**Kick-off: flush panelboard with bolt-on breakers**

Contractors who fit out small shops and workshops want one wall panel that splits a two-wire 240 V, 60 Hz feeder into protected circuits, and that looks tidy in a finished wall. We will make the board and its breakers ourselves: one two-pole main of 125 A and six two-pole branches of 40 A. Plan for 5,000 boards a year. It is a middle-priced product.

**Fit**
- It is built into a masonry recess at most 140 mm deep.
- The cover is at most 450 x 750 mm, hides the box's edge by at least 15 mm a side, and nothing stands more than 15 mm off the wall with the door shut.
- At most 18 kg, so that one fitter can lift it.
- The feeder arrives on M8 cable lugs, with pads up to 22 mm wide. Circuit and earth wires are 4 to 16 mm². Feeder and circuits each need an earth terminal.
- Each end takes at least ten 3/4 inch conduits and one of 1 1/2 inch.

**Duty**
- Indoors, in rooms up to 40 °C.
- The main carries 125 A continuously and opens at 135% of that.
- Fault current 10 kA; impulse withstand 4 kV.
- A fault on one pole opens both, even if someone holds the handle on.

**Use**
- Anyone may work the branch and main handles; no live part may be within reach when the door is open.
- The door opens at least 160° and needs no key.
- IP30 once built in, with the door shut.
- An electrician can change one branch breaker from the front, with the feeder dead, without disturbing its neighbours.

We have the shop of any switchgear firm: machining, a toolroom, plating, plastics moulding, laser cutting, presses and brakes, welding, a coating line, assembly benches and a test room. Outside suppliers do castings, extrusions, springs, powder metal, electronics and printed parts.

---

**What the wall and the feeder ask**

The feeder gives 125 A at 240 V, or 30 kVA. Six circuits of 40 A could ask for 240 A together, so the main protects the bars and every branch protects its own wires, if these carry 40 A. In conduit at 40 °C, PVC-insulated wire of 4 mm² carries only about 28 A, and of 6 mm² about 36 A: such circuits need branches of a lower rating, to be worked out and put to the buyer. The hard case is the 10 kA fault. I take a first peak of 1.7 times that, 17 kA.

The wall sets the shape. Twelve poles at a 25 mm pitch would make a single column 300 mm high. In two columns of three breakers they take 150 mm. With the main above them, the two-column box is 360 x 615 mm. A single column would make it 765 mm high, and its cover, with 20 mm of overlap at each end, 805 mm, over the limit of 750. Two columns it is. They leave about 76 mm beside the breakers for wires and 120 mm above the main for the feeder's bends.

I bring the main's and the branches' faces to one level, 94.5 mm above the inside of the back. One flat guard with three windows then serves both. It is the floor of a recess 30 mm deep, so the handles lie behind the door.

**Two bars, twelve poles**

Cables from the main to every pole would mean twelve wires and twenty-four made-up ends. Instead, two copper bars of 20 x 5 mm run up the middle, at 125/100 = 1.25 A/mm². Six folded copper connectors rise from them alternately, and each feeds a left and a right pole. A two-pole breaker bolts to two neighbouring connectors and so always gets 240 V.

The bars' centres are 70 mm apart. At 17 kA they push each other with 2 x 10⁻⁷ x 17,000² / 0.07 = 830 N/m, or 145 N over their 176 mm. Two screws hold each bar on a moulded polyester (BMC) carrier, which also insulates it from the steel pan. Connectors of opposite polarity come within 6 mm, so a sheet of vulcanised fibre stands between rows.

**Opening fast, whatever the hand does**

If the handle moved the contacts directly, a slow hand would draw an arc. Both breakers therefore snap over centre. In a branch pole a tension spring runs from the contact arm to a latched cradle. The handle carries the arm's pivot across the spring's line and the arm jumps. When the latch lets go, the cradle falls and carries the spring's line across the pivot, so the arm jumps open, also with the handle held. A pin in the cradle prises welded contacts apart. A glass-fibre rod carries the trip to the other pole.

The main moves two heavier fingers, so it gets a toggle: two springs hold its knee nearly straight, and the linkage turns both fingers on one insulating crossbar. Each contact spring gives 15.8 N/mm x 2 mm = 32 N. Levers of 15 and 36 mm turn that into 13 N at the silver.

For overload I stay with bimetals and magnets, as electronics would need a supply and current sensors in every breaker. In a branch, 40 A can run through the bimetal itself, 12 x 1 mm. In the main, a strip of 20 x 0.8 mm would carry 7.8 A/mm². There the current runs through a manganin heater of 20 x 2.5 mm at 2.5 A/mm², and the bimetal stands close beside it. At 0.39 mΩ it gives 125² x 0.00039 = 6 W a pole. Slotted steel plates split the arc, four in a branch pole and seven in a main pole.

**Shell, door and latch**

A deep-drawn box would need a large tool for 5,000 a year. I fold back, sides and front lips from one blank of 1.2 mm steel and spot-weld in two end walls. These stay shallow enough for one press stroke to form the flanges and shear the knockouts: twelve small and one large. The folded channel weighs about 0.62 x 0.615 m x 1.2 mm x 7,850 kg/m³ = 3.6 kg. In 2 mm sheet it would be 6.0 kg, a poor use of the 18 kg.

Trim and door are pressed, with raised fields that stiffen them. The guard is a folded tray welded behind the trim, and four M6 hexagon nuts draw this cover onto posts in the box. Wing nuts would turn by hand, so anyone who opens the door could take the guard off without a tool; these need a spanner. The main's test button lies behind the guard. With the cover off, a hand there would be close to live bolts, so a 5 mm hole in the guard lets a screwdriver press the button. The door turns on two stainless hinges, which stay bare inside and so also earth it. A thumb paddle in a die-cast zinc latch draws a sprung bolt. The bolt reaches 3 mm past the inside of the recess wall and has 5.4 mm of stroke, so it clears by about 2 mm.

**How the rest is made**

- Branch cases are compression-moulded phenolic, the main's case and crossbar BMC. Both stand arc heat, and their chambers need draft and an open side.
- Trip levers and the test button are glass-filled PBT.
- Copper straps, contact arms and steel links are stamped. With twelve poles a board, a branch part runs to 60,000 a year and pays for a progressive die.
- Contacts are sintered silver and tin oxide, brazed on. The main's cranks are sintered steel.
- Fibre sheets are cut on steel-rule dies. Lugs are sawn from an aluminium extrusion, the earth bar from brass.
- Screws, nuts, washers, dowels, spring pins, rivets and weld studs are bought.

**Building it**

Box and cover are welded, masked and coated first. Then the latch goes into the door. Branch poles are filled from the open side, closed and riveted in pairs. The main's mechanism is built in its steel frame and set into the base as one unit. Into the box go pedestal, carrier, earth bar, bars, connectors and barriers, then the main and its links, then the branches with their clips. The earth lead and cover come last.

**Check against the brief**

- Cover size: met, 400 x 655 mm of 450 x 750. Overlap: met, 20 mm a side where 15 is asked.
- Recess: met. The screws of the main's pedestal show 2.6 mm behind the back, so 122.3 mm of the 140 is needed.
- Stand-off from the wall: met, 10.5 mm at the latch's bezel, under the 15 allowed.
- Mass: estimated at 14.9 kg from the pieces' volumes, against 18; to be weighed.
- Feeder lugs: met, on straps 24 mm wide for pads of 22. Wires: all fit, as the branch lugs take 2.5 to 25 mm² and the earth holes are 6 mm, but circuits of 4 and 6 mm² are missed until they get branches of a lower rating. Earths: met, with eight terminals. One bonds the cover, so exactly seven remain, for the feeder and six circuits.
- Conduits: met, twelve and one at each end, for ten and one.
- Rooms up to 40 °C: to be tested. At 125 A the board sheds about 48 W, and how hot its terminals then get isn't worked out.
- Carrying 125 A and opening at 135%, or 169 A: to be tested. I expect the trip point to wander between about 131 and 170 A as terminals and air cool, so the cold end is marginal, and 170 A a miss. At the works the calibration screws are therefore set for 167 A there; the warm end then falls to √(131² − 170² + 167²) = 127 A, still above 125. That leaves about 2 A at each end, less than my guess of the wander may be off, so the test must cover both. If either fails, the trip paddles need a second bimetal that offsets the air's heat.
- 10 kA and 4 kV: to be tested; only a type test settles them.
- Both poles open with the handle held: provided for in both mechanisms, to be tested.
- No live part in reach with the door open: met, since the guard's nuts need a spanner. While it is on, nothing live is in reach, with gaps of about 1 mm round the breakers. The slot for the latch bolt is 9 mm wide, too narrow for a 12 mm test finger. Behind the 5 mm hole lies only the test button's plastic head, 6 mm wide.
- Door: met, 180° for at least 160°, no key.
- IP30: to be tested, and only as built in, since the wall must cover the holes in the back.
- Changing a branch: met. With the cover off and its wires undone, two line screws and one clip free it, all its own, so its neighbours stay put.
- 5,000 a year: the processes suit it. Price: not costed, which must be done before release.

Some weak spots stay open. The box has no fixing holes and must be grouted in; I have to ask the buyer if that will do, or else add holes. The cover has no depth adjustment, so the wall's finish must end level with the box; if the buyer can't promise that, the posts must become adjustable. If the main's contacts weld, its handle still moves about 70% of its travel before it stops, and springs back to on when released. To stop it sooner, the toggle's snap point and the lever's horns must be reworked.

**Branches for thinner wires**

The model below has no branches of a lower rating yet. Wire of 4 mm² would need one of 25 A, and wire of 6 mm² one of 35 A. There the present bimetal would get only (25/40)² = 39% and (35/40)² = 77% of its heat, so each rating needs a strip of higher resistance that still stands the 10 kA fault. Until these are worked out and the buyer agrees, they hold up boards with thin circuits, but no others.

design.py (build123d, millimetres) builds the pieces and their assembly, and ends with product, the parts list, where each made piece names the folder of its shop programs. Its other words: show: about six seconds of the product at work; stands: false if it is held, hung or bolted down; mounted: what a wall, door or bench holds; yearly: how many are made in a year; spec: the ratings, loads, sizes and flows of such a product; tools: tool points with their payload. Part 1 of 5:

FILE: design.py
"""Flush bolt-on panelboard, 240 V: a two-pole 125 A main breaker above six two-pole 40 A branch breakers."""
from collections import namedtuple
from functools import cache
from math import acos, asin, atan2, cos, degrees, dist, radians, sin, sqrt, tan

from build123d import *


# A corner of an outline is (x, y) or (x, y, radius). A path is the centre line of a bent strip.
# A rectangle is (from x, to x, from y, to y), or (from x, to x, width) if it lies on the middle line.
SHEET, BEND = 1.2, 1.2  # enclosure steel and its inside bend radius
DRAFT = 0.6  # degrees on mouldings
PLAY = 0.2  # on the diameter of moulded and punched pivots and seats
CLEARANCE_HOLE = {2.5: 2.9, 3: 3.4, 4: 4.5, 5: 5.5, 6: 6.6, 8: 8.4}
PILOT_HOLE = {2.9: 2.4, 3.5: 2.9}  # for tapping screws in thermosets
TAPPING_HOLE = {2.9: 3.2, 3.5: 4, 3.9: 4.2}
LEAD_IN = 0.4  # at the mouth of a moulded bore
LABEL_SINK = 0.3  # depth of a moulded field for a label
COAT = 0.1  # room for the powder coat on each face

# ---- Cover. Sheet pieces have X to the right, Y up and Z toward the user; the trim's face is y = 0 of the product.
TRIM_T, DOOR_T = 1.5, 1.2
TRIM_W, TRIM_H, TRIM_CORNER = 400, 655, 14
TRIM_RIM, TRIM_SLOPE, TRIM_RISE, TRIM_FIELD_CORNER = 6, 4, 4, 7
MIDDLE = TRIM_H / 2
PRESS_RADIUS = 3
OPENING_W, OPENING_H, OPENING_CORNER = 240, 440, 8
WELL_W, WELL_H, WELL_DEPTH = 226, 425, 30  # the dead front's recess, inside
WELL_FLANGE, MITRE_GAP, CORNER_GAP, CORNER_RELIEF = 19, 2, 0.2, 3.2
STRIKE_LONG, STRIKE_FROM, STRIKE_TO = 28, 8.5, 17.5  # the bolt's slot, from the trim's face
BRANCH_WINDOW_W, BRANCH_WINDOW_H, BRANCH_WINDOW_X, BRANCH_Z = 60, 151, 55, 230.5
MAIN_WINDOW_W, MAIN_WINDOW_H, MAIN_WINDOW_Z = 24, 52, 421
TEST_HOLE = 5  # for a screwdriver, over the main breaker's trip button
DOOR_GAP, DOOR_RIM, DOOR_SLOPE, DOOR_RISE, DOOR_FIELD_CORNER = 0.7, 5.5, 5, 2, 4
DOOR_W, DOOR_H = OPENING_W - 2 * DOOR_GAP, OPENING_H - 2 * DOOR_GAP
HINGE_X, HINGE_SPAN, HINGE_LONG, HINGE_PLAY = 118.5, 317, 20, 0.5
HINGE_PIN, HINGE_PIN_LONG, HINGE_BORE = 2.5, 45, 2.7
HINGE_NOTCH_DOOR, HINGE_NOTCH_TRIM, HINGE_NOTCH_FLANGE, HINGE_NOTCH_CORNER = 4, 3.5, 1.5, 1.5  # depths from the pin's axis
LEAF_T, LEAF_REACH, LEAF_CURL = 0.8, 24, 285
DOOR_OPEN = 177
DOOR_WIDEST = round(180 + degrees(atan2(HINGE_PIN - DOOR_RISE, TRIM_W / 2 - TRIM_RIM - TRIM_SLOPE - HINGE_X)), 1)  # it lands on the trim's far edge
CARD_W, CARD_H, CARD_T, CARD_AT = 93, 132, 0.2, (0, 74)

# ---- Box
BOX_W, BOX_H, BOX_FRONT, BOX_LIP = 360, 615, 118.5, 15  # 120 deep outside
BOX_D = BOX_FRONT + TRIM_RISE + TRIM_T  # from the trim's face to the back; the trim's rim lies level with the box's front, on the wall
END_FLANGE, END_NOTCH = 14, 5.5
KNOCKOUT, FEEDER_KNOCKOUT, KNOCKOUT_STEP = 28.2, 50.4, 1.1  # UL 50, for 3/4 and 1 1/2 inch conduit
KNOCKOUT_TIES, KNOCKOUT_TIE_W, KNOCKOUT_LAND, KNOCKOUT_RAMP = {KNOCKOUT: 2, FEEDER_KNOCKOUT: 4}, 4, 0.5, 4
KNOCKOUT_X, KNOCKOUT_ROWS = (55, 99, 143), (30, 75)  # rows from the inside of the back
PAD_LONG, PAD_WIDE, PAD_CORNER, PAD_HIGH = 44, 9, 3, 1.5  # embossed pads in the back, holed for the pedestals of several mains
PAD_X, PAD_Z, PAD_PITCH, PAD_HOLE, PAD_HOLES_X = 39, 403, 28, 3, (-57, -51, 21, 51, 57)
PAD_SCREW, PAD_SCREWS = 3.9, [(x, PAD_Z + k * PAD_PITCH) for x in (PAD_HOLES_X[0], PAD_HOLES_X[2]) for k in (-1, 1)]
POST_X, POST_Y, POST_D, POST_THREAD, POST_THREAD_LONG = 95.5, 194.5, 8, 6, 12
PIP, PIP_HIGH = 4.5, 0.7  # half-sheared in the back; they place the pan, and the pedestal of a larger main
PAN_PIPS, PEDESTAL_PIPS = [(x, z) for x in (-58, 58) for z in (168, 339)], [(x, z) for x in (-70, 70) for z in (392, 492)]
POST_FOOT, POST_FOOT_T, POST_NECK = 12, 2, 5.35
POST_HIGH = BOX_D - WELL_DEPTH - SHEET

# ---- Latch. Origin on the door's outer face over the pin; X toward the bolt's tip, Z into the box.
LATCH_X, LATCH_DRAFT, LATCH_FILLET, LATCH_ROOT = -75, 1.5, 0.4, 0.35
LATCH_TAIL, LATCH_NOSE, LATCH_WIDE, LATCH_DEEP = -24, 20, 34, 17.4
LATCH_GUIDE, LATCH_GUIDE_WIDE, LATCH_GUIDE_CORE = 25, 17, (19.6, 22.8, 10)  # a nose that carries the bolt near its tip
BEZEL_LONG, BEZEL_WIDE, BEZEL_HIGH, BEZEL_LAND, BEZEL_BEVEL = 57, 39, 3, 0.8, 40
LATCH_POCKET, LATCH_POCKET_WIDE, LATCH_FLOOR, BOLT_FLOOR = (-22, 18), 22, 9.6, 11.1
LATCH_SPRING_SEAT, BOLT_STOP = -11, -2.4
LATCH_REST = (-23, -20.5, 8)  # the paddle's tail lies on it
LATCH_CHANNELS = [(-22, -13, 16), (LATCH_SPRING_SEAT, 0, 9), (BOLT_STOP, 15, 16), (14, LATCH_GUIDE + 1, 13.6)]  # core-out, spring, block, tongue
LATCH_WINDOW, LATCH_SIDE = (1, 13, 7), 13.8
LATCH_CORES, LATCH_CORE_FLOOR = [(-16.5, -6.2, 3), (-1.8, 17.5, 3)], 5.5  # in the side walls
LATCH_INNER_CORES, LATCH_INNER_Y = (-11.5, -4, 4.2), 8.2  # under the plate
LATCH_SCREW_X, LATCH_SCREW_DEEP, LATCH_PEG_X, LATCH_PEG, LATCH_PEG_HIGH = -4, 9, -19.5, 4, 1.8
KEEPER_T, KEEPER_WINDOW, KEEPER_SLOTS = 1.5, (-21.5, 14.5, 13), (4, 17, 2.6)
BOLT_Z, BOLT_HEEL, BOLT_SHOULDER, BOLT_TIP = (11.2, 17.2), 3, 15, 41
BOLT_W, BOLT_TONGUE_W, BOLT_EYE = 15.2, 13, (6.1, 15.6, 6.6)
BOLT_BEVEL, BOLT_LAND, BOLT_SPIGOT = 3.5, 0.5, 3
BOLT_CORES, BOLT_CORE_DEEP = [(18, 30, 8.5), (32.5, 36.3, 8.5)], 3.8  # with a cross rib between them
BOLT_STROKE = BOLT_HEEL - BOLT_STOP
PADDLE_TAIL, PADDLE_NOSE, PADDLE_W, PADDLE_T, PADDLE_HUB, PADDLE_SWING = -21.5, 16.5, 21, 2, 2.8, 23
PADDLE_FINGER, PADDLE_TIP, PADDLE_FINGER_WIDE, PADDLE_DRAFT, PADDLE_ROOT, PADDLE_EAR = (8, 14.6), 1.8, 6, 1, 0.8, 2.2
PADDLE_DISHES, PADDLE_DISH_DEEP = [(2, 14, 13), (-19, -3, 9)], 0.6  # thumb pad and finger grip
LATCH_PIN, LATCH_PIN_HOLE, LATCH_PIN_HALF, LATCH_PIN_LEG, LATCH_PIN_BEND = 2.5, 2.6, 27, 47, 4
LATCH_PIN_Z = DOOR_T + 2 * COAT + LATCH_PIN / 2
LATCH_CUT_OUT_PLAY = 0.5  # a side: the coated edge clears the fillet under the bezel
PINCH_FROM, PINCH_LONG, PINCH_T, PINCH_HIGH = LATCH_WIDE / 2 - PLAY / 4, 3, 1.2, 2

# ---- Interior. Heights are from the inside of the box's back.
POLE_PITCH, ROWS = 25, 6  # bolt-on branch breakers, 25 a pole
RAIL_HIGH, PAN_W, PAN_OVER, PAN_BOTTOM, PAN_TOP = 26.5, 168, 250, 146, 346
CLIP_X, CLIP_WIDE, CLIP_TAIL, CLIP_GRIP, CLIP_GAP = 114, 38, 10, 3, 8
CARRIER_W, CARRIER_BOTTOM, CARRIER_TOP, CARRIER_T = 152, 148, 334, 3
CARRIER_STUDS = [(x, z) for x in (-67, 67) for z in (175, 305)]
RIB_T, RIB_W, BAR_SEAT, BAR_SEAT_ROWS = 5.6, 49, 10, (1, 5)
BARRIER_T, BARRIER_W, BARRIER_HIGH, BARRIER_ROOT = 1.5, 34, 56, 3
BAR_X, BAR_W, BAR_T, BAR_HIGH, BAR_FROM, BAR_TO, BAR_BOLT_Z = 35, 20, 5, 13, 152, 328, 318
BAR_TOP = BAR_HIGH + BAR_T
LINK_RISER_Z, LINK_END, LINK_BEND = 339, 10, 5
CONNECTOR_T, CONNECTOR_BEND, CONNECTOR_W = 2.5, 2, 39
CONNECTOR_FRONT, CONNECTOR_BACK, CONNECTOR_FOOT, CONNECTOR_SKIRT = 7.5, 9.5, (3, 45), 14
PEDESTAL_HIGH, PEDESTAL_WALLS, PEDESTAL_TOES, PEDESTAL_LONG, DRIVER_HOLE = 23, (-49, 31), (-64, 16), 150, 9
BACK_SHEET_T = 1
LINER_W, LINER_H, LINER_T, LINER_Z = 120, 55, 0.5, 510
MAIN_SEAT = PEDESTAL_HIGH + BACK_SHEET_T
EARTH_Z, EARTH_LONG, EARTH_W, EARTH_HIGH, EARTH_STUD_X = 100, 126, 10, 14, 55
EARTH_WAYS, EARTH_PITCH, EARTH_HOLE, EARTH_HOLE_HIGH, EARTH_SCREW_LONG = 8, 12, 6, 5, 12
BOND_STUD, BOND_LONG, BOND_RING_T, BOND_FERRULE = (-130, 70), 300, 1, 3.5  # the cover's earth lead
BOND_STUD_LONG = 20
BOND_LOOP = [(-10, 55, 12), (35, 55, 55), (-10, 65, 100)]  # x, z and height of its slack
STUD_FLANGE, STUD_FLANGE_T, STUD_NECK, STUD_NECK_LONG, STUD_HOLE = 6.5, 1, 4.5, 2, 7
NUT_POCKET, NUT_SEAT, BOLT_WELL = 13.4, 20, 10  # across the flats of an M8 nut's pocket, the boss round it and the well under it

# ---- Branch pole. Origin on the handle's pivot; X toward the load end, Y toward the user, Z across, parted at Z = 0.
POLE_X, POLE_BASE, POLE_LINE_END, POLE_LOAD_END = 50, -56, -42.5, 52.5
POLE_FACE, POLE_STEP, POLE_SHOULDER, POLE_LEDGE = 12, 11.6, 9.5, -52.5
POLE_UNDER = 0.2  # each half of a case is moulded under its share of the pitch, by its tolerance across the parting
POLE_HALF, NOSE_FROM, NOSE_TO = POLE_PITCH / 2 - POLE_UNDER, -24, 34
POLE_OUTLINE = [(POLE_LINE_END, POLE_BASE, 1), (POLE_LOAD_END, POLE_BASE, 1), (POLE_LOAD_END, POLE_LEDGE), (48.5, POLE_LEDGE), (48.5, -49),
                (POLE_LOAD_END, -49), (POLE_LOAD_END, -8, 2), (41, POLE_SHOULDER, 2), (NOSE_TO, POLE_SHOULDER), (NOSE_TO, POLE_STEP, 0.6),
                (NOSE_FROM, POLE_STEP, 0.6), (NOSE_FROM, POLE_SHOULDER), (-32, POLE_SHOULDER, 2), (POLE_LINE_END, -6, 2)]
POLE_PANEL, POLE_PANEL_HALF, POLE_LAP = (-21, 31), 9.5, 9.9
POLE_LABELS = [(-19.5, 29.5, 16), (14.5, 26, 11)]  # the face is sunk within a rim, and the field for the rating a step further
POLE_FLUTE, ROD_CAP, ROD_CAP_T = (33, 38, -36, -2), 9, 0.8  # in the case's sides
LINE_NOTCH, LINE_SCREW_X, BARRIER_REBATE, BARRIER_REBATE_DEEP = 13, -38, 10, 0.9
CHAMBER_HALF, CHAMBER_END, CHAMBER_FLOOR, CHAMBER_ROOF, GUIDE_HALF = 10, 29.2, -53.5, 8.3, 6.25
VENT, VENT_HALF, VENT_RISER = (-40, -36.5), 7, (31.5, 37)  # arc gas leaves under the load terminal
ARC_WALL_X, ARC_WALL_Y, ARC_WALL_TOP = (13, 15), (-47.5, -45.5), -43  # parts the arc and its duct from the trip unit
HOOD_X, HOOD_Y, HOOD_CORNER = (-18, -7), (-32.5, -30.6), 0.6  # over the fixed contact, between it and the cradle
RUNNER_WALL_X = -11.5  # the line strap's face stands proud of it
SPRING_HORN_X, SPRING_HORN_Y = 14.3, 2.5  # hangs from the roof and seats the trip spring
DUCT = [(RUNNER_WALL_X, CHAMBER_FLOOR, 1), (VENT_RISER[1], CHAMBER_FLOOR, 3), (VENT_RISER[1], VENT[1]), (VENT_RISER[0], VENT[1], 2),
        (VENT_RISER[0], ARC_WALL_Y[0], 2), (ARC_WALL_X[0], ARC_WALL_Y[0], 2)]
CHAMBER = [(-21, HOOD_Y[1], 1), *[(HOOD_X[1], y, HOOD_CORNER) for y in reversed(HOOD_Y)], (RUNNER_WALL_X, HOOD_Y[0]), *DUCT,
           *[(x, ARC_WALL_TOP) for x in ARC_WALL_X], (ARC_WALL_X[1], ARC_WALL_Y[1], 1), (CHAMBER_END, ARC_WALL_Y[1], 1),
           (CHAMBER_END, CHAMBER_ROOF, 1), (SPRING_HORN_X, CHAMBER_ROOF, 0.5), (SPRING_HORN_X, SPRING_HORN_Y, 0.5), (11, SPRING_HORN_Y),
           (8.5, CHAMBER_ROOF), (-16.5, CHAMBER_ROOF, 1), (-16.5, -0.5, 3), (-21, -0.5, 1)]
GUIDE_PAD = [(-8, -17.5, 2), (9, -17.5, 2), (9, 6.5, 3), (-8, 6.5, 3)]
CRADLE_GUIDE = (12.5, 15.5, -26, -19)  # a rib in each half leads the cradle's tip into the armature's window
YOKE_PAD, YOKE_PAD_HALF = (21, 30, -35, -5), 6.9  # the yoke's cheeks are sunk in it
POLE_CORES = [(-27, -23.5, -13.5, 0), (-27, -16, -41.3, -38), (-27, -16, -53.9, -50.7), (39.5, 50, -47, -42.5)]
SPRING_POCKET, SPRING_POCKET_DEEP = (6.5, -11, 4.5), 9.8  # from the handle spring's fixed leg to x, from y, to y
SPIGOT_RIVETS, CORNER_RIVET = [(-21, 4), (-22, -46), (43, -51.5)], (35.9, 6)
POLE_RIVETS = [*SPIGOT_RIVETS, CORNER_RIVET]
SPIGOT_D, SPIGOT_HIGH, CORNER_BLOCK_Y = 6, 5, 2.9  # the base sleeves each rivet across the seam: 6.3 of creepage or more to live metal
RIVET_D, RIVET_HOLE, RIVET_SINK, RIVET_SINK_D = 3, 3.35, 0.9, 5.5
HANDLE_THROW, HANDLE_OFF, HANDLE_RESET = 18, 16, 20  # from the middle: to on, to off, and past off to reset
HANDLE_HALF, HANDLE_DRUM, HANDLE_DRUM_ANGLE = 6, 12.5, 62
HANDLE_STEM, HANDLE_NECK, HANDLE_STUB, HANDLE_STUB_LONG = 8, 15.5, 4, 4.9
HANDLE_SLOT = [side * (POLE_FACE * tan(radians(end)) + HANDLE_STEM / 2 / cos(radians(end))) for side, end in ((-1, HANDLE_THROW), (1, HANDLE_RESET))]
HANDLE_CRANK, HANDLE_LOBE, HANDLE_FORK, HANDLE_FORK_W, HANDLE_FORK_ROOT = 14, 4, 3.1, 6, -2.4
HANDLE_MOUTH = [(-5, -0.5), (-1.5, -1), (1.5, -0.65), (5, -2.6), (0, -7)]  # about the socket, whose lips keep the arm's head
HANDLE_PEG, HANDLE_PEG_LONG, HANDLE_PEG_FROM = 2.4, 2, 4.2  # so far along the leg of the handle spring
TENON_T, TENON_W, TENON_HIGH, TENON_CORNER = 4.8, 8, 7.4, 0.5
TIE_PIN, TIE_PIN_GRIP, TIE_SINK_D = 2, 35.4, 4.2
TIE_LONG, TIE_HIGH, TIE_DRAFT, TIE_CORE, TIE_DIMPLE, TIE_DIMPLE_DEEP = 36.5, 9, 2, 15, 4.5, 0.1
LINE_T, LINE_W, LINE_TAB_Y, LINE_LOOP_X, LINE_LOOP_Y, LINE_SEAT_X = 2, 12, -17, -25.5, -34, -12
LINE_HOLE, RUNNER_END = 6, -51  # the tab floats 0.5 each way on its M5 screw
LINE_PATH = [(-43.5, LINE_TAB_Y), (LINE_LOOP_X, LINE_TAB_Y), (LINE_LOOP_X, LINE_LOOP_Y), (LINE_SEAT_X, LINE_LOOP_Y), (LINE_SEAT_X, RUNNER_END)]
TIP_D, TIP_T, TIP_Y, BRAZE_GAP = 6, 2, -39, 0.08
FIXED_TIP_Y = -40  # where the moving contact has rolled to when it parts
CROWN_HIGH, CROWN_R, TIP_SHANK = 1.5, 8, 2.5  # the moving contact
ARM_T, ARM_HEAD, ARM_TOE_Y, ARM_KNEE_Y, ARM_ANCHOR, ARM_OPEN = 1.2, 2.2, -28.8, -20, (-7.5, -21.7), 35.5  # about the arm's own pivot, closed
ARM_NECK_FRONT, ARM_NECK_BACK, ARM_WAIST, ARM_HEEL = (0, -1.5), (0.3, -0.3), (-6.8, -12.5, 4), (-4.6, ARM_TOE_Y)
ARM_CAM = [(-0.7, 0.6), (6.6, 1)]  # the cam's ends along the kicker's track, and their radii
STOP_D, STOP_TOP = 4, 5.6  # the arc wall's round end stops arm and cradle; the pigtail passes between it and the cover
STOP_BACK, STOP_SKIRT, STOP_BEVEL = (16.5, -36), 3.5, 2  # a buttress and a skirt at 45 degrees take the blow; a bevel clears the pigtail
ARM_STOP_GAP = {"off": 2.4, "tripped": 0.8}  # the kicker leaves the open arm this short of its stop, so that a reset doesn't bind
CRADLE_T, CRADLE_PIVOT, CRADLE_EYE, CRADLE_TRIP = 1.2, (-11.5, -26.5), (1.5, -8), 22.5
CRADLE_TIP_X, CRADLE_TIP_Y, CRADLE_HEEL_X, CRADLE_HEEL_Y = 18.2, -24, 16.85, -14.7
CRADLE_OUTLINE = [(-15.3, -30, 3.5), (-8.3, -30, 4.5), (-3.6, -17, 2), (-2.2, -10.2, 0.8), (5.8, -10.2, 0.8), (11, CRADLE_TIP_Y, 1),
                  (CRADLE_TIP_X, CRADLE_TIP_Y), (CRADLE_HEEL_X, CRADLE_HEEL_Y), (12.5, CRADLE_HEEL_Y, 3), (7.5, -4.9, 4), (-15.3, -4.9, 3)]
CRADLE_BOSS, CRADLE_PIN, CRADLE_PIN_LONG, SPRING_EYE = 6.6, 3, 12, 1.6
KICKER_AT, KICKER_D, KICKER_LONG = (-6.2, -16.6), 2, 12  # a like pin in the arm anchors the toggle spring
RESET_TAB_Y, RESET_TAB_W, RESET_TAB_LONG, RESET_LIFT = -11.4, 5.2, 4.4, 3.4  # lanced from the cradle; it lifts it so many degrees past the latch
TRIP_X, TRIP_HUB, TRIP_HALF, TRIP_ROD, TRIP_ROD_FLAT, TRIP_ROD_LONG, TRIP_RELEASE = 18, 3.6, 9.8, 4, 1.3, 46.8, 4
TRIP_PIVOT = (TRIP_X, 0)
TRIP_TAIL_LONG, TRIP_TAIL_X, TRIP_TAIL_W, TRIP_SPRING_Y, TRIP_SEAT = 7.8, (1, 3), 6, 5.7, 0.8
TRIP_LUG_LONG, TRIP_LUG_T, TRIP_LUG_W, TRIP_ROOT = 8, 4, 17, 0.8
ARMATURE_T, ARMATURE_W, ARMATURE_HEAD_W, ARMATURE_HEAD, ARMATURE_BLADE, ARMATURE_FOOT = 1, 17, 14, -3.5, (-31, -9), -44
ARMATURE_TAIL, ARMATURE_WINDOW = (-4.5, -0.5), (3.2, 7)
ANCHOR_D, ANCHOR_Z = 1.6, 4  # two holes in its head fill with the trip lever's plastic
BIMETAL_X, BIMETAL_T, BIMETAL_W, BIMETAL_Y = 23, 1, 12, (-41.5, 3.5)  # TB 1435 of DIN 1715, heated by its own milliohm
ARMATURE_HOOK = BIMETAL_X + BIMETAL_T + ARMATURE_T / 2 - TRIP_X
ARMATURE_PATH = [(0, ARMATURE_HEAD), (0, ARMATURE_FOOT), (ARMATURE_HOOK, ARMATURE_FOOT), (ARMATURE_HOOK, -39)]
YOKE_T, YOKE_BACK, YOKE_Y, YOKE_SHOULDER_X = 2, 29, (-33, -7), 23  # its web stands 3 clear of the bimetal
LOAD_T, LOAD_W, LOAD_LOOP_X, LOAD_LOOP_Y, LOAD_TAIL_Y = 1.6, 8, 32, 6, -29
LOAD_LEG = BIMETAL_X + BIMETAL_T + LOAD_T / 2
LOAD_PATH = [(LOAD_LEG, -4.5), (LOAD_LEG, LOAD_LOOP_Y), (LOAD_LOOP_X, LOAD_LOOP_Y), (LOAD_LOOP_X, LOAD_TAIL_Y), (47.5, LOAD_TAIL_Y)]
GROOVE_PLAY, LAND_PLAY, LAND_LONG, LAND_T, LAND_DRAFT = 0.5, 0.1, 2, 1, 2  # a side: the straps lie free in their grooves, between short lands
LINE_LANDS = [(LINE_LOOP_X, -29, (0, 180)), (-20.5, LINE_LOOP_Y, (90, 270)), (LINE_SEAT_X, FIXED_TIP_Y, (180,))]  # x, y and their sides
LOAD_LANDS = [(LOAD_LOOP_X, -6.5, (0, 180)), (LOAD_LOOP_X, -24, (0, 180)), (35.4, LOAD_TAIL_Y, (90, 270))]
LUG_X, LUG_LONG, LUG_W, LUG_BOTTOM, LUG_TOP, LUG_WINDOW, LUG_WELL = 42.5, 11, 13, -32.8, -14, 7, 7  # takes 2.5 to 25 mm2
LUG_SLOT_W, LUG_SLOT_T, LUG_TROUGH, LUG_CORNER = 8.4, 1.9, 4.8, 0.3  # for the strap; above it the window narrows at 45 degrees
LOAD_NOTCH_X, LOAD_NOTCH_Y = 38.9, -12  # over the lug's screw
CALIBRATION_Y, CALIBRATION_THREAD, CALIBRATION_LONG = -0.5, 3, 10
LUG_THREAD, LUG_FLOOR, LUG_SCREW_LONG = 6, LOAD_TAIL_Y - LOAD_T / 2, 12
LUG_ROOF = LUG_FLOOR + LOAD_T + LUG_WINDOW
SPLITTER_T, SPLITTER_X, SPLITTER_W, SPLITTER_Y = 1, (-8, -5.5, -3, -0.5), 21.8, (-51, -36)  # all within the open gap
SPLITTER_NOTCH = [(7.6, 0), (7.6, -45, 1), (0, -47, 2)]
PIGTAIL_LONG, PIGTAIL_ON_ARM, PIGTAIL_ON_BIMETAL = 32, (-2.8, -7, 7.9, -75), (BIMETAL_X, -39.5, 5.5, 170, 0.3)  # x, y, z and its way out
BREAKER_STATES = {-1: ("tripped", "on", "tripped"), 1: ("off", "off", "off")}  # left and right column, from the top

# ---- Main breaker, 250 A frame. Origin in the middle of its back; X toward the line end (up), Y toward the user, Z across.
MAIN_Z, MAIN_LONG, MAIN_W, MAIN_HIGH, MAIN_FACE = 430, 165, 105, 68, 70.5
MAIN_SPLIT, MAIN_WALL, MAIN_INSIDE, MAIN_END_WALL, MAIN_END_HIGH = 24, 3, 57, 61, 44
MAIN_BAY, MAIN_POCKET, TERMINAL_POCKET, MAIN_FLOOR = 29.4, 20, 26, 5
MAIN_SCREW_Z, MAIN_BARRIER_Z = 15.5, 19.3  # beside the cover's screws, walls of full height enclose each line terminal
MAIN_TERMINAL, MAIN_FIXING, MAIN_COVER_SCREW, MAIN_VENTS = 72, 67, 70, (42, 47, 52)
MAIN_DOWEL, MAIN_DOWEL_X, MAIN_DOWEL_HIGH = 4, 77.5, 2.8  # moulded on the base, to place the cover
MAIN_SLOT_W, MAIN_GAP, MAIN_VENT_W, MAIN_VENT_H, MAIN_EDGE, MAIN_NOSE_EDGE = 14, 0.5, 18, 2, 1, 0.7
MAIN_LABEL, MAIN_LABEL_Z = (-42, 42, 28), 32  # a sunk field for a rating plate on each side of the nose
STRAP_T, STRAP_W, STRAP_END, STRAP_LOOP_Y, STRAP_NECK_W, STRAP_LEG_X, STRAP_LAP = 3, 24, 82, 10.5, 15, -36.5, (11, 18)
STRAP_SLOT = 24.6  # where the straps pass the base's ends
STRAP_Y = MAIN_SPLIT - STRAP_T / 2
MAIN_LINE_PATH = [(STRAP_END, STRAP_Y), (52.5, STRAP_Y), (52.5, STRAP_LOOP_Y), (23, STRAP_LOOP_Y)]
MAIN_LOAD_PATH = [(-STRAP_END, STRAP_Y), (STRAP_LEG_X, STRAP_Y), (STRAP_LEG_X, STRAP_LAP[0])]
HEATER_T, HEATER_W, HEATER_BEND, HEATER_FOOT, HEATER_TOP, HEATER_WELL_X = 2.5, 20, 2, 6, 46, -44  # 0.39 milliohms
HEATER_PAD, HEATER_PAD_HIGH, HEATER_PAD_Y, HEATER_PAD_Z = 5, 0.3, 14, 4.5  # two half-sheared pads carry the bimetal's foot
HEATER_LAP_X = STRAP_LEG_X - (STRAP_T + HEATER_T) / 2
HEATER_X = HEATER_LAP_X + 2 * (HEATER_BEND + HEATER_T)
HEATER_PATH = [(HEATER_LAP_X, STRAP_LAP[1]), (HEATER_LAP_X, HEATER_FOOT), (HEATER_X, HEATER_FOOT), (HEATER_X, HEATER_TOP)]
MAIN_LINE_SCREW, MAIN_LOAD_SCREW, STRAP_THREAD, LINE_SCREW_SINK, LOAD_PILOT_DEEP = 40, -51.5, 3, 6, 8
MAIN_TIP_X, MAIN_TIP_LONG, MAIN_TIP_T = 30, 8, 2.5
MAIN_TIP_Y = STRAP_LOOP_Y + STRAP_T / 2
CROSSBAR_AT, CROSSBAR, CROSSBAR_CORNER, CROSSBAR_LONG, CROSSBAR_OPEN, CROSSBAR_SLIP = (-17, MAIN_SPLIT), 10, 1, 84, 20, 0.1
JOURNAL_FROM, JOURNAL_TO = 14.4, 20.6
FINGER_T, FINGER_PIVOT, FINGER_WIPE, FINGER_SEAT_X, FINGER_SEAT_Y = 6, (-6, 16), 3.5, 9, 21.5
FINGER_OUTLINE = [(-21, 11.5, 1), (0, 11.5, 10), (16, 13.5, 5), (24, 17, 2), (35, 17, 1), (35, 26, 4), (12.5, 26, 1), (12.5, FINGER_SEAT_Y, 0.4),
                  (5.5, FINGER_SEAT_Y, 0.4), (5.5, 26, 1), (-5, 26, 4), (-11, 18.1, 1), (-21, 18.1, 0.6)]
MECH_T, MECH_PIN, MECH_HOLE, MECH_PLATE = 1.5, 3, 3.1, 2  # sheet and pins of the mechanism
MECH_SEAT = 2.98  # reamed; it grips a solid pivot pin, ISO 2338 m6
SLEEVE_D, SLEEVE_WALL, SPACER_LONG, ROLLER_LONG = 5, 0.9, 11.2, 21  # on the cradle's pivot and on the reset pin
FRAME_PIN_LONG, LEVER_PIN_LONG, KNEE_PIN_LONG, CRANK_PIN_LONG, FINGER_PIN_LONG, LINK_PIN_LONG = 28, 24, 20, 12, 10, 6
PIVOT_D, PIVOT_LONG, PIVOT_HEAD, PIVOT_HEAD_T = 5, 2, 4.5, 0.5  # the lever's pivots, riveted in the frame
HOLDER_W, HOLDER_TOP, HOLDER_WEB = 9.6, 37, (0, 16)
HOLDER_CHEEK = [(-25.5, 15.5, 3), (-11, 15.5, 1), (-9, 12, 2), (-2, 12, 3), (16, 21, 3), (16, 34), (0, 34), (-2, 32.5), (-25.5, 32.5, 3)]
FRAME_FROM, FRAME_TO, FRAME_W, FRAME_TOP, FRAME_SCREWS, FRAME_BORE = -49, 22, 27.8, 49.5, (-38, 14), 15
FRAME_CHEEK = [(FRAME_FROM, 8), (FRAME_TO, 8), (FRAME_TO, FRAME_TOP, 4), (12, FRAME_TOP, 4), (6, 36, 4), (-28, 36, 4),
               (-34, FRAME_TOP, 4), (FRAME_FROM, FRAME_TOP, 4)]
CRANK_T, CRANK_PIN, HORN_PIN = 5, (7, 14), (-26.5, 14.5)
CRANK_HEEL = (-25, -19)  # open, it lies on the frame's floor
CRANK_OUTLINE = [(10.5, 10.5, 3), (10.5, 17.5, 3), (-9, 17.5, 4), (-9, 32, 3), (-24.5, 32, 4), (-31, 25.5, 4)]
TOGGLE_TOP, UPPER_LINK, LOWER_LINK, TOGGLE_LINK_W, TOGGLE_STOP_FROM = (-1, 44.5), 18, 13.6, 7.5, 7
UPPER_LINK_SWING, LOWER_LINK_SWING = 24, 80  # from closed to past the reset
LEVER_PIVOT, LEVER_W, LEVER_TOP, LEVER_WEB = (-1.5, 26), 24.4, 37, 16
LEVER_SPRING_PIN, LEVER_RESET_PIN, MAIN_SPRING_Z = (1, 30), (-12.5, 23), 6.85  # about the lever's pivot
HORN_X, HORN_SLANT, HORN_GAP = (-28.2, -23), 50, 0.3  # the tip of the cheek's horn, and its gap to the open cranks' pin at reset
LEVER_CHEEK = [(HORN_X[1], 12, 8), (-5.5, 12, 6), (-5.5, -3, 1.5), (5.5, -3, 1.5), (5.5, 20, 6), (8, 29, 6), (8, 34), (-8, 34), (-8, 30, 2),
               (-18, 26.5, 10), (-30.5, 9, 20)]
MAIN_THROW, MAIN_OFF, MAIN_SNAP = 14.5, 13.5, 4  # from the middle: to on and to reset, to off, and to where the toggle snaps over
GRIP_T, GRIP_W, GRIP_TIP, GRIP_TIP_T, HANDLE_PILOT_DEEP = 9, 13, 55.5, 4.7, 9
SHIELD_R, SHIELD_T, SHIELD_W, SHIELD_ANGLE = 42.5, 2, 18, 40
MAIN_SLOT = (MAIN_FACE - LEVER_PIVOT[1]) * tan(radians(MAIN_THROW)) + GRIP_T / 2 / cos(radians(MAIN_THROW))
MAIN_CRADLE_PIVOT, MAIN_CRADLE_BITE, MAIN_CRADLE_HEEL = (17.5, 45), 0.9, 8  # the heel spans so many degrees
MAIN_CRADLE_OUTLINE = [(-27.5, 26, 1.5), (-25, 32.3, 4), (-8, 32.3, 10), (9, 34.5, 4), (21.5, 42, 3), (21.5, 49, 4), (-5, 48.5, 3), (-5, 43.5, 2)]
CATCH_PIVOT, CATCH_LEAN, CATCH_SWING, CATCH_FACE, CATCH_WEB = (-43, 12.5), 8, 3, 11.5, 22
CATCH_CHEEK = [(-4, -4, 3.5), (4, -4, 3.5), (6.5, 0, 1), (8.5, 0), (8.5, CATCH_WEB), (5, CATCH_WEB, 2), (-4, 3, 3.5)]  # about its pivot
CATCH_WINDOW_W, CATCH_SILL, CATCH_LINTEL, CATCH_TONGUE_W, CATCH_TOP = 4, 10.5, 19, 10, 28.3
CATCH_PEG, CATCH_PEG_Y, CATCH_PEG_HIGH = 3.8, 5.6, 0.9
ABUTMENT, ABUTMENT_SEAT = (-58, -50, 12), -10  # in the base, for the catch's spring; its seat from the catch's pivot
MAIN_CORES = [(-62, -47, 15), (26, 35, 6), (45, 54, 6)]  # from, to, deep: core-outs in the back, on both sides of each strap's screw
MAIN_CORE_W, MAIN_CORE_Z = 10, 8.5
SHAFT_X, SHAFT_Y, SHAFT_D, SHAFT_LONG, SHAFT_NOTCH, SHAFT_FLAT = -41, 42, 8, 84, 12, 3
SHAFT_AT = (SHAFT_X, SHAFT_Y)
SHAFT_BITE, SHAFT_RELEASE = 9, 18  # degrees until the catch is free, and until the armatures meet their yokes
MAIN_BIMETAL_T, MAIN_BIMETAL_W, MAIN_BIMETAL_Y = 0.8, 20, (10.5, 55)  # the layers of TB 20110, DIN 1715, on a copper core that spreads the heat
MAIN_BIMETAL_X = HEATER_X - HEATER_T / 2 - HEATER_PAD_HIGH - MAIN_BIMETAL_T
MAIN_COLD_GAP = 0.4  # from the calibration screw to the trip paddle
MAIN_PIGTAIL_LONG = 57
MAIN_PIGTAIL_ENDS = {"Main heater": (HEATER_X + HEATER_T / 2, 42.5, 7.5, -15, 0.1),
                     "Contact finger": (19, 18, FINGER_T / 2, 165, 0.8)}  # x, y, z and its way out
TRIP_PADDLE_W, TRIP_PADDLE_HUB, TRIP_PADDLE_NOSE, TRIP_PADDLE_LEVER, TRIP_PADDLE_CORE = 28, 6, 4, 8.5, (-13, -6, -1.1, 3.6)
TRIP_ARM_W, TRIP_ARM_UNDER, TRIP_ARM_TOP, TRIP_ARM_EYE, TRIP_ARM_CORE, TRIP_ARM_WEB = 14, -2.5, 5, 6.3, (-8, -6.2, -0.9, 3.4), 1.8
TRIP_PADDLE = [(-14.5, TRIP_ARM_UNDER), (TRIP_PADDLE_NOSE, TRIP_ARM_UNDER), (TRIP_PADDLE_NOSE, 12, 0.5), (1.5, 12, 1),
               (0, TRIP_ARM_TOP), (-14.5, TRIP_ARM_TOP, 1)]  # about the shaft
BUTTON_Z, BUTTON_STEM, BUTTON_HEAD, BUTTON_HEAD_T, BUTTON_BOSS, BUTTON_BOSS_Y = 30.4, 4, 6, 2, 10, 58
CLIP_GROOVE, E_CLIP, E_CLIP_T = 3.2, 7, 0.6
MAGNET_LONG, MAGNET_W, MAGNET_T = 8, 27.4, 3  # so thick that the iron still pulls at the trip current
MAIN_YOKE_X, MAIN_YOKE_SHOULDER = (-4.5, 9.5), 3  # from its screw; the radius that clears the paddle's sleeve
CHUTE_X, CHUTE_W, CHUTE_NOTCH, CHUTE_TAB = (24, 46), 24.6, [(24, 7), (36.5, 4, 2), (40.5, 0, 1)], 8
CHUTE_STAKE, CHUTE_STAKE_T = 10, 0.4  # a tab's end, spread over the cheek
CHUTE_FIRST, CHUTE_PITCH, CHUTE_PLATES, CHUTE_CHEEK_X, CHUTE_RIB = 13.7, 3.2, 7, (22, 56.4), 2.5
GUARD_X, GUARD_Y, GUARD_TAB_Y = 49.3, (14.5, 28), (18, 24)  # between the plates and the line strap's riser
BAFFLE_X = (41, 44.5)  # hangs from the cover onto the top plate, so that all gas passes between the plates

# ---- Coil springs; those that pull are measured inside their hooks
# The spring steel of those that pull is music wire EN 10270-1 DH, stress-relieved after the hooks are formed
Coil = namedtuple("Coil", "outside wire active_coils free_length")
LATCH_SPRING = Coil(5.8, 0.6, 7, 19)
POLE_SPRING = Coil(5.5, 0.85, 15, 20.3)  # pulls
TRIP_SPRING = Coil(3.4, 0.35, 5, 6.7)
MAIN_SPRING = Coil(7.2, 1.3, 12, 25.8)  # pulls
CONTACT_SPRING = Coil(6, 1.1, 8, 16)
CATCH_SPRING = Coil(6.4, 0.7, 9, 25)
MAGNET_SPRING = Coil(7, 0.5, 6, 15)
TORSION_R, TORSION_WIRE, TORSION_TURNS, TORSION_PITCH, TORSION_LEG = 3, 0.7, 3, 0.8, 5.5  # the handle spring
TORSION_START, TORSION_Z, TORSION_WOUND = 210, -9.1, 40  # where its coil starts; degrees of preload with the handle in the middle

# ---- Standard parts, by thread
Stock = namedtuple("Stock", "across high")
PAN_HEADS = {2.5: Stock(5, 2.1), 2.9: Stock(5.5, 2.4), 3: Stock(5.6, 2.4), 3.5: Stock(6.6, 2.9), 3.9: Stock(7.4, 3.2),
             4: Stock(8, 3.1), 5: Stock(9.5, 3.7)}
NUTS = {3: Stock(5.5, 2.4), 5: Stock(8, 4.7), 6: Stock(10, 5.2), 8: Stock(13, 6.8)}
CLINCH_NUTS, CLINCH_HOLE, CLINCH_SHANK = {3: Stock(6.3, 1.5), 4: Stock(7.9, 2), 5: Stock(8.7, 2)}, {3: 4.2, 4: 5.4, 5: 6.4}, 0.9
RIVET_HEADS = {2: Stock(3.2, 0.3), 3: Stock(4.5, 0.5)}  # as high as the tube's wall is thick
SPRING_WASHERS, WASHER_BORE = {5: Stock(11, 1.2), 8: Stock(18, 2)}, {5: 5.3, 8: 8.4}
PLAIN_WASHERS = {5: Stock(15, 1)}

UP = (Align.CENTER, Align.CENTER, Align.MIN)
DOWN = (Align.CENTER, Align.CENTER, Align.MAX)
CUT = Mode.SUBTRACT
SIDES = (-1, 1)


# ======== Plane geometry

def turned(point, angle, about=(0, 0)):
    x, y, a = point[0] - about[0], point[1] - about[1], radians(angle)
    return (about[0] + x * cos(a) - y * sin(a), about[1] + x * sin(a) + y * cos(a))


def plus(a, b):
    return (a[0] + b[0], a[1] + b[1])


def levelled(points, height):
    """Places in the product's front view, as seen from an origin at that height."""
    return [(x, z - height) for x, z in points]


def polar(start, length, angle):
    return plus(start, turned((length, 0), angle))

def bearing(a, b):
    return degrees(atan2(b[1] - a[1], b[0] - a[0]))


def beside(a, b, along, left):
    """The point so far along the line from a to b, and so far to its left."""
    return plus(a, turned((along, left), bearing(a, b)))


def apex(a, from_a, b, from_b):
    """The point at these distances from a and b, left of the line from a to b."""
    span = dist(a, b)
    return polar(a, from_a, bearing(a, b) + degrees(acos((from_a**2 + span**2 - from_b**2) / (2 * from_a * span))))


def crossing(line, other):
    """Where two lines meet, each given by two points."""
    start, end = (turned(point, -bearing(*other), other[0])[1] - other[0][1] for point in line)
    return beside(*line, dist(*line) * start / (start - end), 0)


# ======== Where the mechanisms stand

def arm_pivot(handle):
    return turned((0, -HANDLE_CRANK), handle)


FIXED_TIP_X = LINE_SEAT_X + LINE_T / 2
ARM_FACE = FIXED_TIP_X + TIP_T + CROWN_HIGH - arm_pivot(HANDLE_THROW)[0]
ARM_TIP_Y = TIP_Y - arm_pivot(HANDLE_THROW)[1]
ARM_KNEE_X = ARM_FACE + 2 * ARM_T
ARM_OFF = arm_pivot(-HANDLE_OFF)
POLE_STOP = crossing([plus(ARM_OFF, turned(beside(ARM_NECK_BACK, ARM_HEEL, along, STOP_D / 2 + ARM_STOP_GAP["off"]), ARM_OPEN)) for along in (0, 1)],
                     [turned((x, CRADLE_TIP_Y - STOP_D / 2), -CRADLE_TRIP, CRADLE_PIVOT) for x in (0, 1)])
RESET_FACE = ARM_OFF[0] - HANDLE_LOBE
HANDLE_PEG_AT = turned((TORSION_R + (TORSION_WIRE + HANDLE_PEG) / 2, HANDLE_PEG_FROM), TORSION_START)
TORSION_SEAT_X, _ = turned((TORSION_R + TORSION_WIRE / 2, -TORSION_LEG), TORSION_START)


def tripped_pose():
    """The handle rests on the fallen cradle's tab, the arm stands open, and the armature lies on the cradle's heel."""
    tab, _ = turned(turned((RESET_FACE, 0), -CRADLE_TRIP, CRADLE_PIVOT), CRADLE_TRIP)
    handle = degrees(asin((tab + HANDLE_LOBE) / HANDLE_CRANK)) - CRADLE_TRIP
    pivot, heel = arm_pivot(handle), turned((CRADLE_HEEL_X, CRADLE_HEEL_Y), -CRADLE_TRIP, CRADLE_PIVOT)
    edge = bearing(ARM_NECK_BACK, ARM_HEEL)
    _, edge_offset = turned(ARM_NECK_BACK, -edge)
    arm = bearing(pivot, POLE_STOP) - degrees(asin((edge_offset + STOP_D / 2 + ARM_STOP_GAP["tripped"]) / dist(pivot, POLE_STOP))) - edge
    trip = bearing(TRIP_PIVOT, heel) + 90 + degrees(asin(ARMATURE_T / 2 / dist(TRIP_PIVOT, heel)))
    return {"handle": handle, "arm": arm, "cradle": -CRADLE_TRIP, "trip": trip}


POSES = {"on": {"handle": HANDLE_THROW, "arm": 0, "cradle": 0, "trip": 0},
         "off": {"handle": -HANDLE_OFF, "arm": ARM_OPEN, "cradle": 0, "trip": 0},
         "tripped": tripped_pose()}


def kicker_on_arm(state):
    """Where the cradle's kicker pin stands, as seen from the arm."""
    pose = POSES[state]
    pivot, pin = arm_pivot(pose["handle"]), turned(KICKER_AT, pose["cradle"], CRADLE_PIVOT)
    return polar((0, 0), dist(pivot, pin), bearing(pivot, pin) - pose["arm"])


def on_arm(state, point):
    return plus(arm_pivot(POSES[state]["handle"]), turned(point, POSES[state]["arm"]))


def pole_spring_ends(state):
    return on_arm(state, ARM_ANCHOR), turned(CRADLE_EYE, POSES[state]["cradle"], CRADLE_PIVOT)


def handle_spring_ends(state):
    return ((*turned((TORSION_R, -TORSION_LEG), TORSION_START), TORSION_Z),
            (*turned((TORSION_R, TORSION_LEG), TORSION_START + POSES[state]["handle"]), TORSION_Z + TORSION_TURNS * TORSION_PITCH))


def trip_spring_ends(state):
    foot = plus(TRIP_PIVOT, turned((TRIP_TAIL_X[0], TRIP_SPRING_Y), POSES[state]["trip"]))
    return foot, (SPRING_HORN_X - TRIP_SEAT, TRIP_SPRING_Y)


def on_lever(point, angle=-MAIN_THROW):
    return plus(LEVER_PIVOT, turned(point, angle))


def on_catch(x, y):
    return plus(CATCH_PIVOT, turned((x, y), CATCH_LEAN))


# Closed, the main springs hold the toggle nearly straight against a pin in the cradle. The handle carries their line of pull
# across the toggle's upper pivot, and the knee snaps over. Tripped, the cradle rises until the cranks' heels meet the frame.
CRANK_PIN_OPEN = turned(CRANK_PIN, CROSSBAR_OPEN, CROSSBAR_AT)
KNEE = apex(CRANK_PIN, LOWER_LINK, TOGGLE_TOP, UPPER_LINK)
KNEE_TRIPPED = apex(CRANK_PIN_OPEN, LOWER_LINK, MAIN_CRADLE_PIVOT, dist(KNEE, MAIN_CRADLE_PIVOT))
MAIN_CRADLE_TRIP = bearing(KNEE, MAIN_CRADLE_PIVOT) - bearing(KNEE_TRIPPED, MAIN_CRADLE_PIVOT)
TOGGLE_STOP = beside(TOGGLE_TOP, KNEE, TOGGLE_STOP_FROM, (TOGGLE_LINK_W + MECH_PIN) / 2)
# At the snap, the lever's horns reach a pin in the cranks: they prise welded contacts apart, or stop the handle 5 degrees past the middle.
# The knee of a welded breaker stays 1.5 on the on side of the lever's pivot, so the springs take the handle back to on when it is let go.
HORN_PIN_OPEN = turned(HORN_PIN, CROSSBAR_OPEN, CROSSBAR_AT)
HORN_FACE = polar(polar((0, 0), dist(LEVER_PIVOT, HORN_PIN_OPEN), bearing(LEVER_PIVOT, HORN_PIN_OPEN) - MAIN_THROW), MECH_PIN / 2 + HORN_GAP, 90 + HORN_SLANT)
HORN_TIP = [(x, HORN_FACE[1] + (x - HORN_FACE[0]) * tan(radians(HORN_SLANT)), MECH_T / 2) for x in HORN_X]
SHAFT_TURN, SHAFT_FLAT_FROM = 180 - SHAFT_BITE, BAR_X - TRIP_PADDLE_W / 2
RESET_RAMP = turned(on_lever(LEVER_RESET_PIN, 0), MAIN_CRADLE_TRIP, MAIN_CRADLE_PIVOT), on_lever(LEVER_RESET_PIN, MAIN_OFF)


def cradle_under_pin(lever):
    """The tripped main cradle's angle while the lever's reset roller runs along its ramp."""
    pin, slope = on_lever(LEVER_RESET_PIN, lever), bearing(*RESET_RAMP)
    offset = turned(RESET_RAMP[0], -slope, MAIN_CRADLE_PIVOT)[1] - MAIN_CRADLE_PIVOT[1]
    return bearing(MAIN_CRADLE_PIVOT, pin) % 360 - slope % 360 - degrees(asin(offset / dist(MAIN_CRADLE_PIVOT, pin)))


MAIN_CRADLE_RESET = round(cradle_under_pin(MAIN_THROW), 2)  # past the latch, so that catch and trip shaft can fall back


def on_trip_arm(x, level):
    """How high a level of the trip paddle's arm stands over x, once the shaft has turned to its stop."""
    return SHAFT_Y + level / cos(radians(SHAFT_RELEASE)) + (x - SHAFT_X) * tan(radians(SHAFT_RELEASE))


BUTTON_TIP = SHAFT_Y + TRIP_ARM_TOP
BUTTON_STROKE = round(BUTTON_TIP + BUTTON_STEM / 2 - on_trip_arm(MAIN_LOAD_SCREW, TRIP_ARM_TOP + BUTTON_STEM / 2), 2)
BUTTON_WELL_Y = MAIN_HIGH - BUTTON_HEAD_T - BUTTON_STROKE


# ======== Sketches and features that many pieces share

def outline(corners):
    """A closed outline with rounded corners."""
    points = [c[:2] for c in corners]
    if sum(a[0] * b[1] - a[1] * b[0] for a, b in zip(points, points[1:] + points[:1])) < 0:
        points.reverse()
    with BuildSketch() as shape:
        Polygon(*points, align=None)
        for x, y, radius in (c for c in corners if len(c) == 3):
            fillet(shape.vertices().sort_by_distance((x, y, 0))[0], radius)
    return shape.sketch


def field(x0, x1, y0, y1, radius=0):
    return outline([(x, y, radius) if radius else (x, y) for x, y in ((x0, y0), (x1, y0), (x1, y1), (x0, y1))])


def lane(x0, x1, wide, y=0, radius=0):
    return field(x0, x1, y - wide / 2, y + wide / 2, radius)


def discs(diameter, *centres):
    with BuildSketch() as shape:
        with Locations(*centres):
            Circle(diameter / 2)
    return shape.sketch


def hexagons(across_flats, *centres):
    with BuildSketch() as shape:
        with Locations(*centres):
            RegularPolygon(across_flats / 2, 6, major_radius=False)
    return shape.sketch


def wedge(tip, reach, toward, half_angle):
    return outline([tip, *(polar(tip, 2 * reach, toward + k * half_angle) for k in (-1, 0, 1))])


def flatted(diameter, flat):
    """A round section with one flat, so far above its axis."""
    with BuildSketch() as shape:
        Circle(diameter / 2)
        add(field(-diameter, diameter, flat, diameter), mode=CUT)
    return shape.sketch


def band(path, thickness, radius):
    """The section of a strip that is bent along a path, with that inside radius."""
    ways = [bearing(a, b) for a, b in zip(path, path[1:])]
    edges = {side: [] for side in SIDES}
    for point, before, after in zip(path, ways[:1] + ways, ways + ways[-1:]):
        turn = (after - before + 180) % 360 - 180
        for side in SIDES:
            corner = polar(point, side * thickness / 2 / cos(radians(turn / 2)), before + turn / 2 + 90)
            edges[side].append((*corner, radius if side * turn > 0 else radius + thickness) if turn else corner)
    return outline(edges[-1] + edges[1][::-1])


def prism(sketch, start, end, plane=Plane.XY, mode=Mode.ADD):
    """Extrudes a sketch between two levels of a plane."""
    extrude(plane.offset(start) * sketch, amount=end - start, dir=plane.z_dir, mode=mode)


def drafted(sketch, start, end, plane=Plane.XY, mode=Mode.ADD, draft=DRAFT):
    """Extrudes a sketch between two levels of a plane, narrowing as it goes."""
    for face in sketch.faces():
        solid = Solid.extrude(face, (0, 0, end - start))
        walls = [wall for wall in solid.faces() if abs(wall.normal_at().Z) < 0.5]
        add(plane.offset(start) * solid.draft(walls, Plane.XY, draft if end > start else -draft), mode=mode)


def parted(sketch, half, plane=Plane.XY, mode=Mode.ADD, draft=DRAFT):
    """Extrudes a sketch to both sides of a parting plane, with draft."""
    for side in SIDES:
        drafted(sketch, 0, side * half, plane, mode, draft)


def cored_pocket(sketch, start, end):
    """A cast or moulded pocket, with draft and a rounded floor."""
    with BuildPart() as core:
        drafted(sketch, start, end, draft=LATCH_DRAFT)
        fillet(core.edges().group_by(Axis.Z)[-1 if end > start else 0], LATCH_FILLET)
    add(core.part, mode=CUT)


def keyed_bore(diameter, flat, half, turn=0):
    """A moulded slip fit on a shaft with a flat. It opens with draft to both ends, where the glue goes in that fills its play."""
    parted(Rot(0, 0, turn) * flatted(diameter + PLAY, flat + PLAY / 4), half, mode=CUT, draft=-DRAFT)


ALONG_X = Plane((0, 0, 0), x_dir=(0, 0, -1), z_dir=(1, 0, 0))  # a sketch's x is -Z, its y is Y
ALONG_Y = Plane((0, 0, 0), x_dir=(1, 0, 0), z_dir=(0, 1, 0))  # a sketch's x is X, its y is -Z


def channel(cheek, wide, thickness, plane, back, toward, span):
    """A U of sheet: two cheeks, and a web whose outside lies at the level back, bent toward them at a radius of one thickness."""
    with BuildSketch() as web:
        add(lane(-wide / 2, wide / 2, 6 * thickness, back + toward * 3 * thickness, 2 * thickness))
        add(lane(thickness - wide / 2, wide / 2 - thickness, 4 * thickness, back + toward * 3 * thickness, thickness), mode=CUT)
        add(lane(-wide, wide, 4 * thickness, back), mode=Mode.INTERSECT)
    prism(web.sketch, *span, plane)
    for side in SIDES:
        prism(cheek, side * (wide / 2 - thickness), side * wide / 2)


def dish(panel, thickness, under):
    """All that lies behind a pressed panel's face, or behind a layer so far under that face."""
    wide, high, _, rim, slope, rise, field_corner = panel
    lean = atan2(rise, slope)
    inset = rim + under * tan(lean / 2)
    with BuildPart() as solid:
        prism(lane(-wide, wide, 2 * high), -3 * thickness, -under)
        foot = lane(inset - wide / 2, wide / 2 - inset, high - 2 * inset, radius=field_corner + slope + rim - inset)
        drafted(foot, -under, rise - under, draft=90 - degrees(lean))
        level = solid.edges().filter_by(lambda e: abs(e.center().X) < wide / 2 and abs(e.center().Y) < high / 2).group_by(Axis.Z)
        fillet(level[0], PRESS_RADIUS + under)
        fillet(solid.edges().group_by(Axis.Z)[-1], PRESS_RADIUS + thickness - under)
    return solid.part


def dished(panel, thickness):
    """A pressed panel: its rim's face lies at Z = 0, and its field stands out."""
    wide, high, corner = panel[:3]
    with BuildPart() as sheet:
        add(dish(panel, thickness, 0))
        add(dish(panel, thickness, thickness), mode=CUT)
        prism(lane(-wide / 2, wide / 2, high, radius=corner), -corner, corner, mode=Mode.INTERSECT)
    return sheet.part


# ======== Box

BOX_SIDE = [((BOX_W - SHEET) / 2, -SHEET / 2), ((BOX_W - SHEET) / 2, BOX_FRONT - SHEET / 2), (BOX_W / 2 - BOX_LIP, BOX_FRONT - SHEET / 2)]
BOX_PATH = [(-x, y) for x, y in reversed(BOX_SIDE)] + BOX_SIDE
PAD_ROWS = [PAD_Z - MIDDLE + k * PAD_PITCH for k in (-1, 0, 1)]
POSTS = [(i * POST_X, j * POST_Y) for j in (1, -1) for i in SIDES]


def make_box():
    """Back, sides and front lips in one channel; Z = 0 is the inside of the back."""
    with BuildPart() as box:
        prism(band(BOX_PATH, SHEET, BEND), -BOX_H / 2, BOX_H / 2, Plane.XZ)
        for x in (-PAD_X, PAD_X):
            for y in PAD_ROWS:
                foot = lane(x - PAD_LONG / 2 - PAD_HIGH, x + PAD_LONG / 2 + PAD_HIGH, PAD_WIDE + 2 * PAD_HIGH, y, PAD_CORNER + PAD_HIGH)
                drafted(foot, 0, PAD_HIGH, draft=45)
                drafted(foot, -SHEET, PAD_HIGH - SHEET, mode=CUT, draft=45)
        prism(discs(PAD_HOLE, *[(x, y) for x in PAD_HOLES_X for y in PAD_ROWS]), -SHEET, PAD_HIGH, mode=CUT)
        pips = discs(PIP, *levelled(PAN_PIPS + PEDESTAL_PIPS, MIDDLE))
        prism(pips, 0, PIP_HIGH)
        prism(pips, -SHEET, PIP_HIGH - SHEET, mode=CUT)
        prism(discs(POST_D + PLAY, *POSTS), -SHEET, 0, mode=CUT)
    return box.part
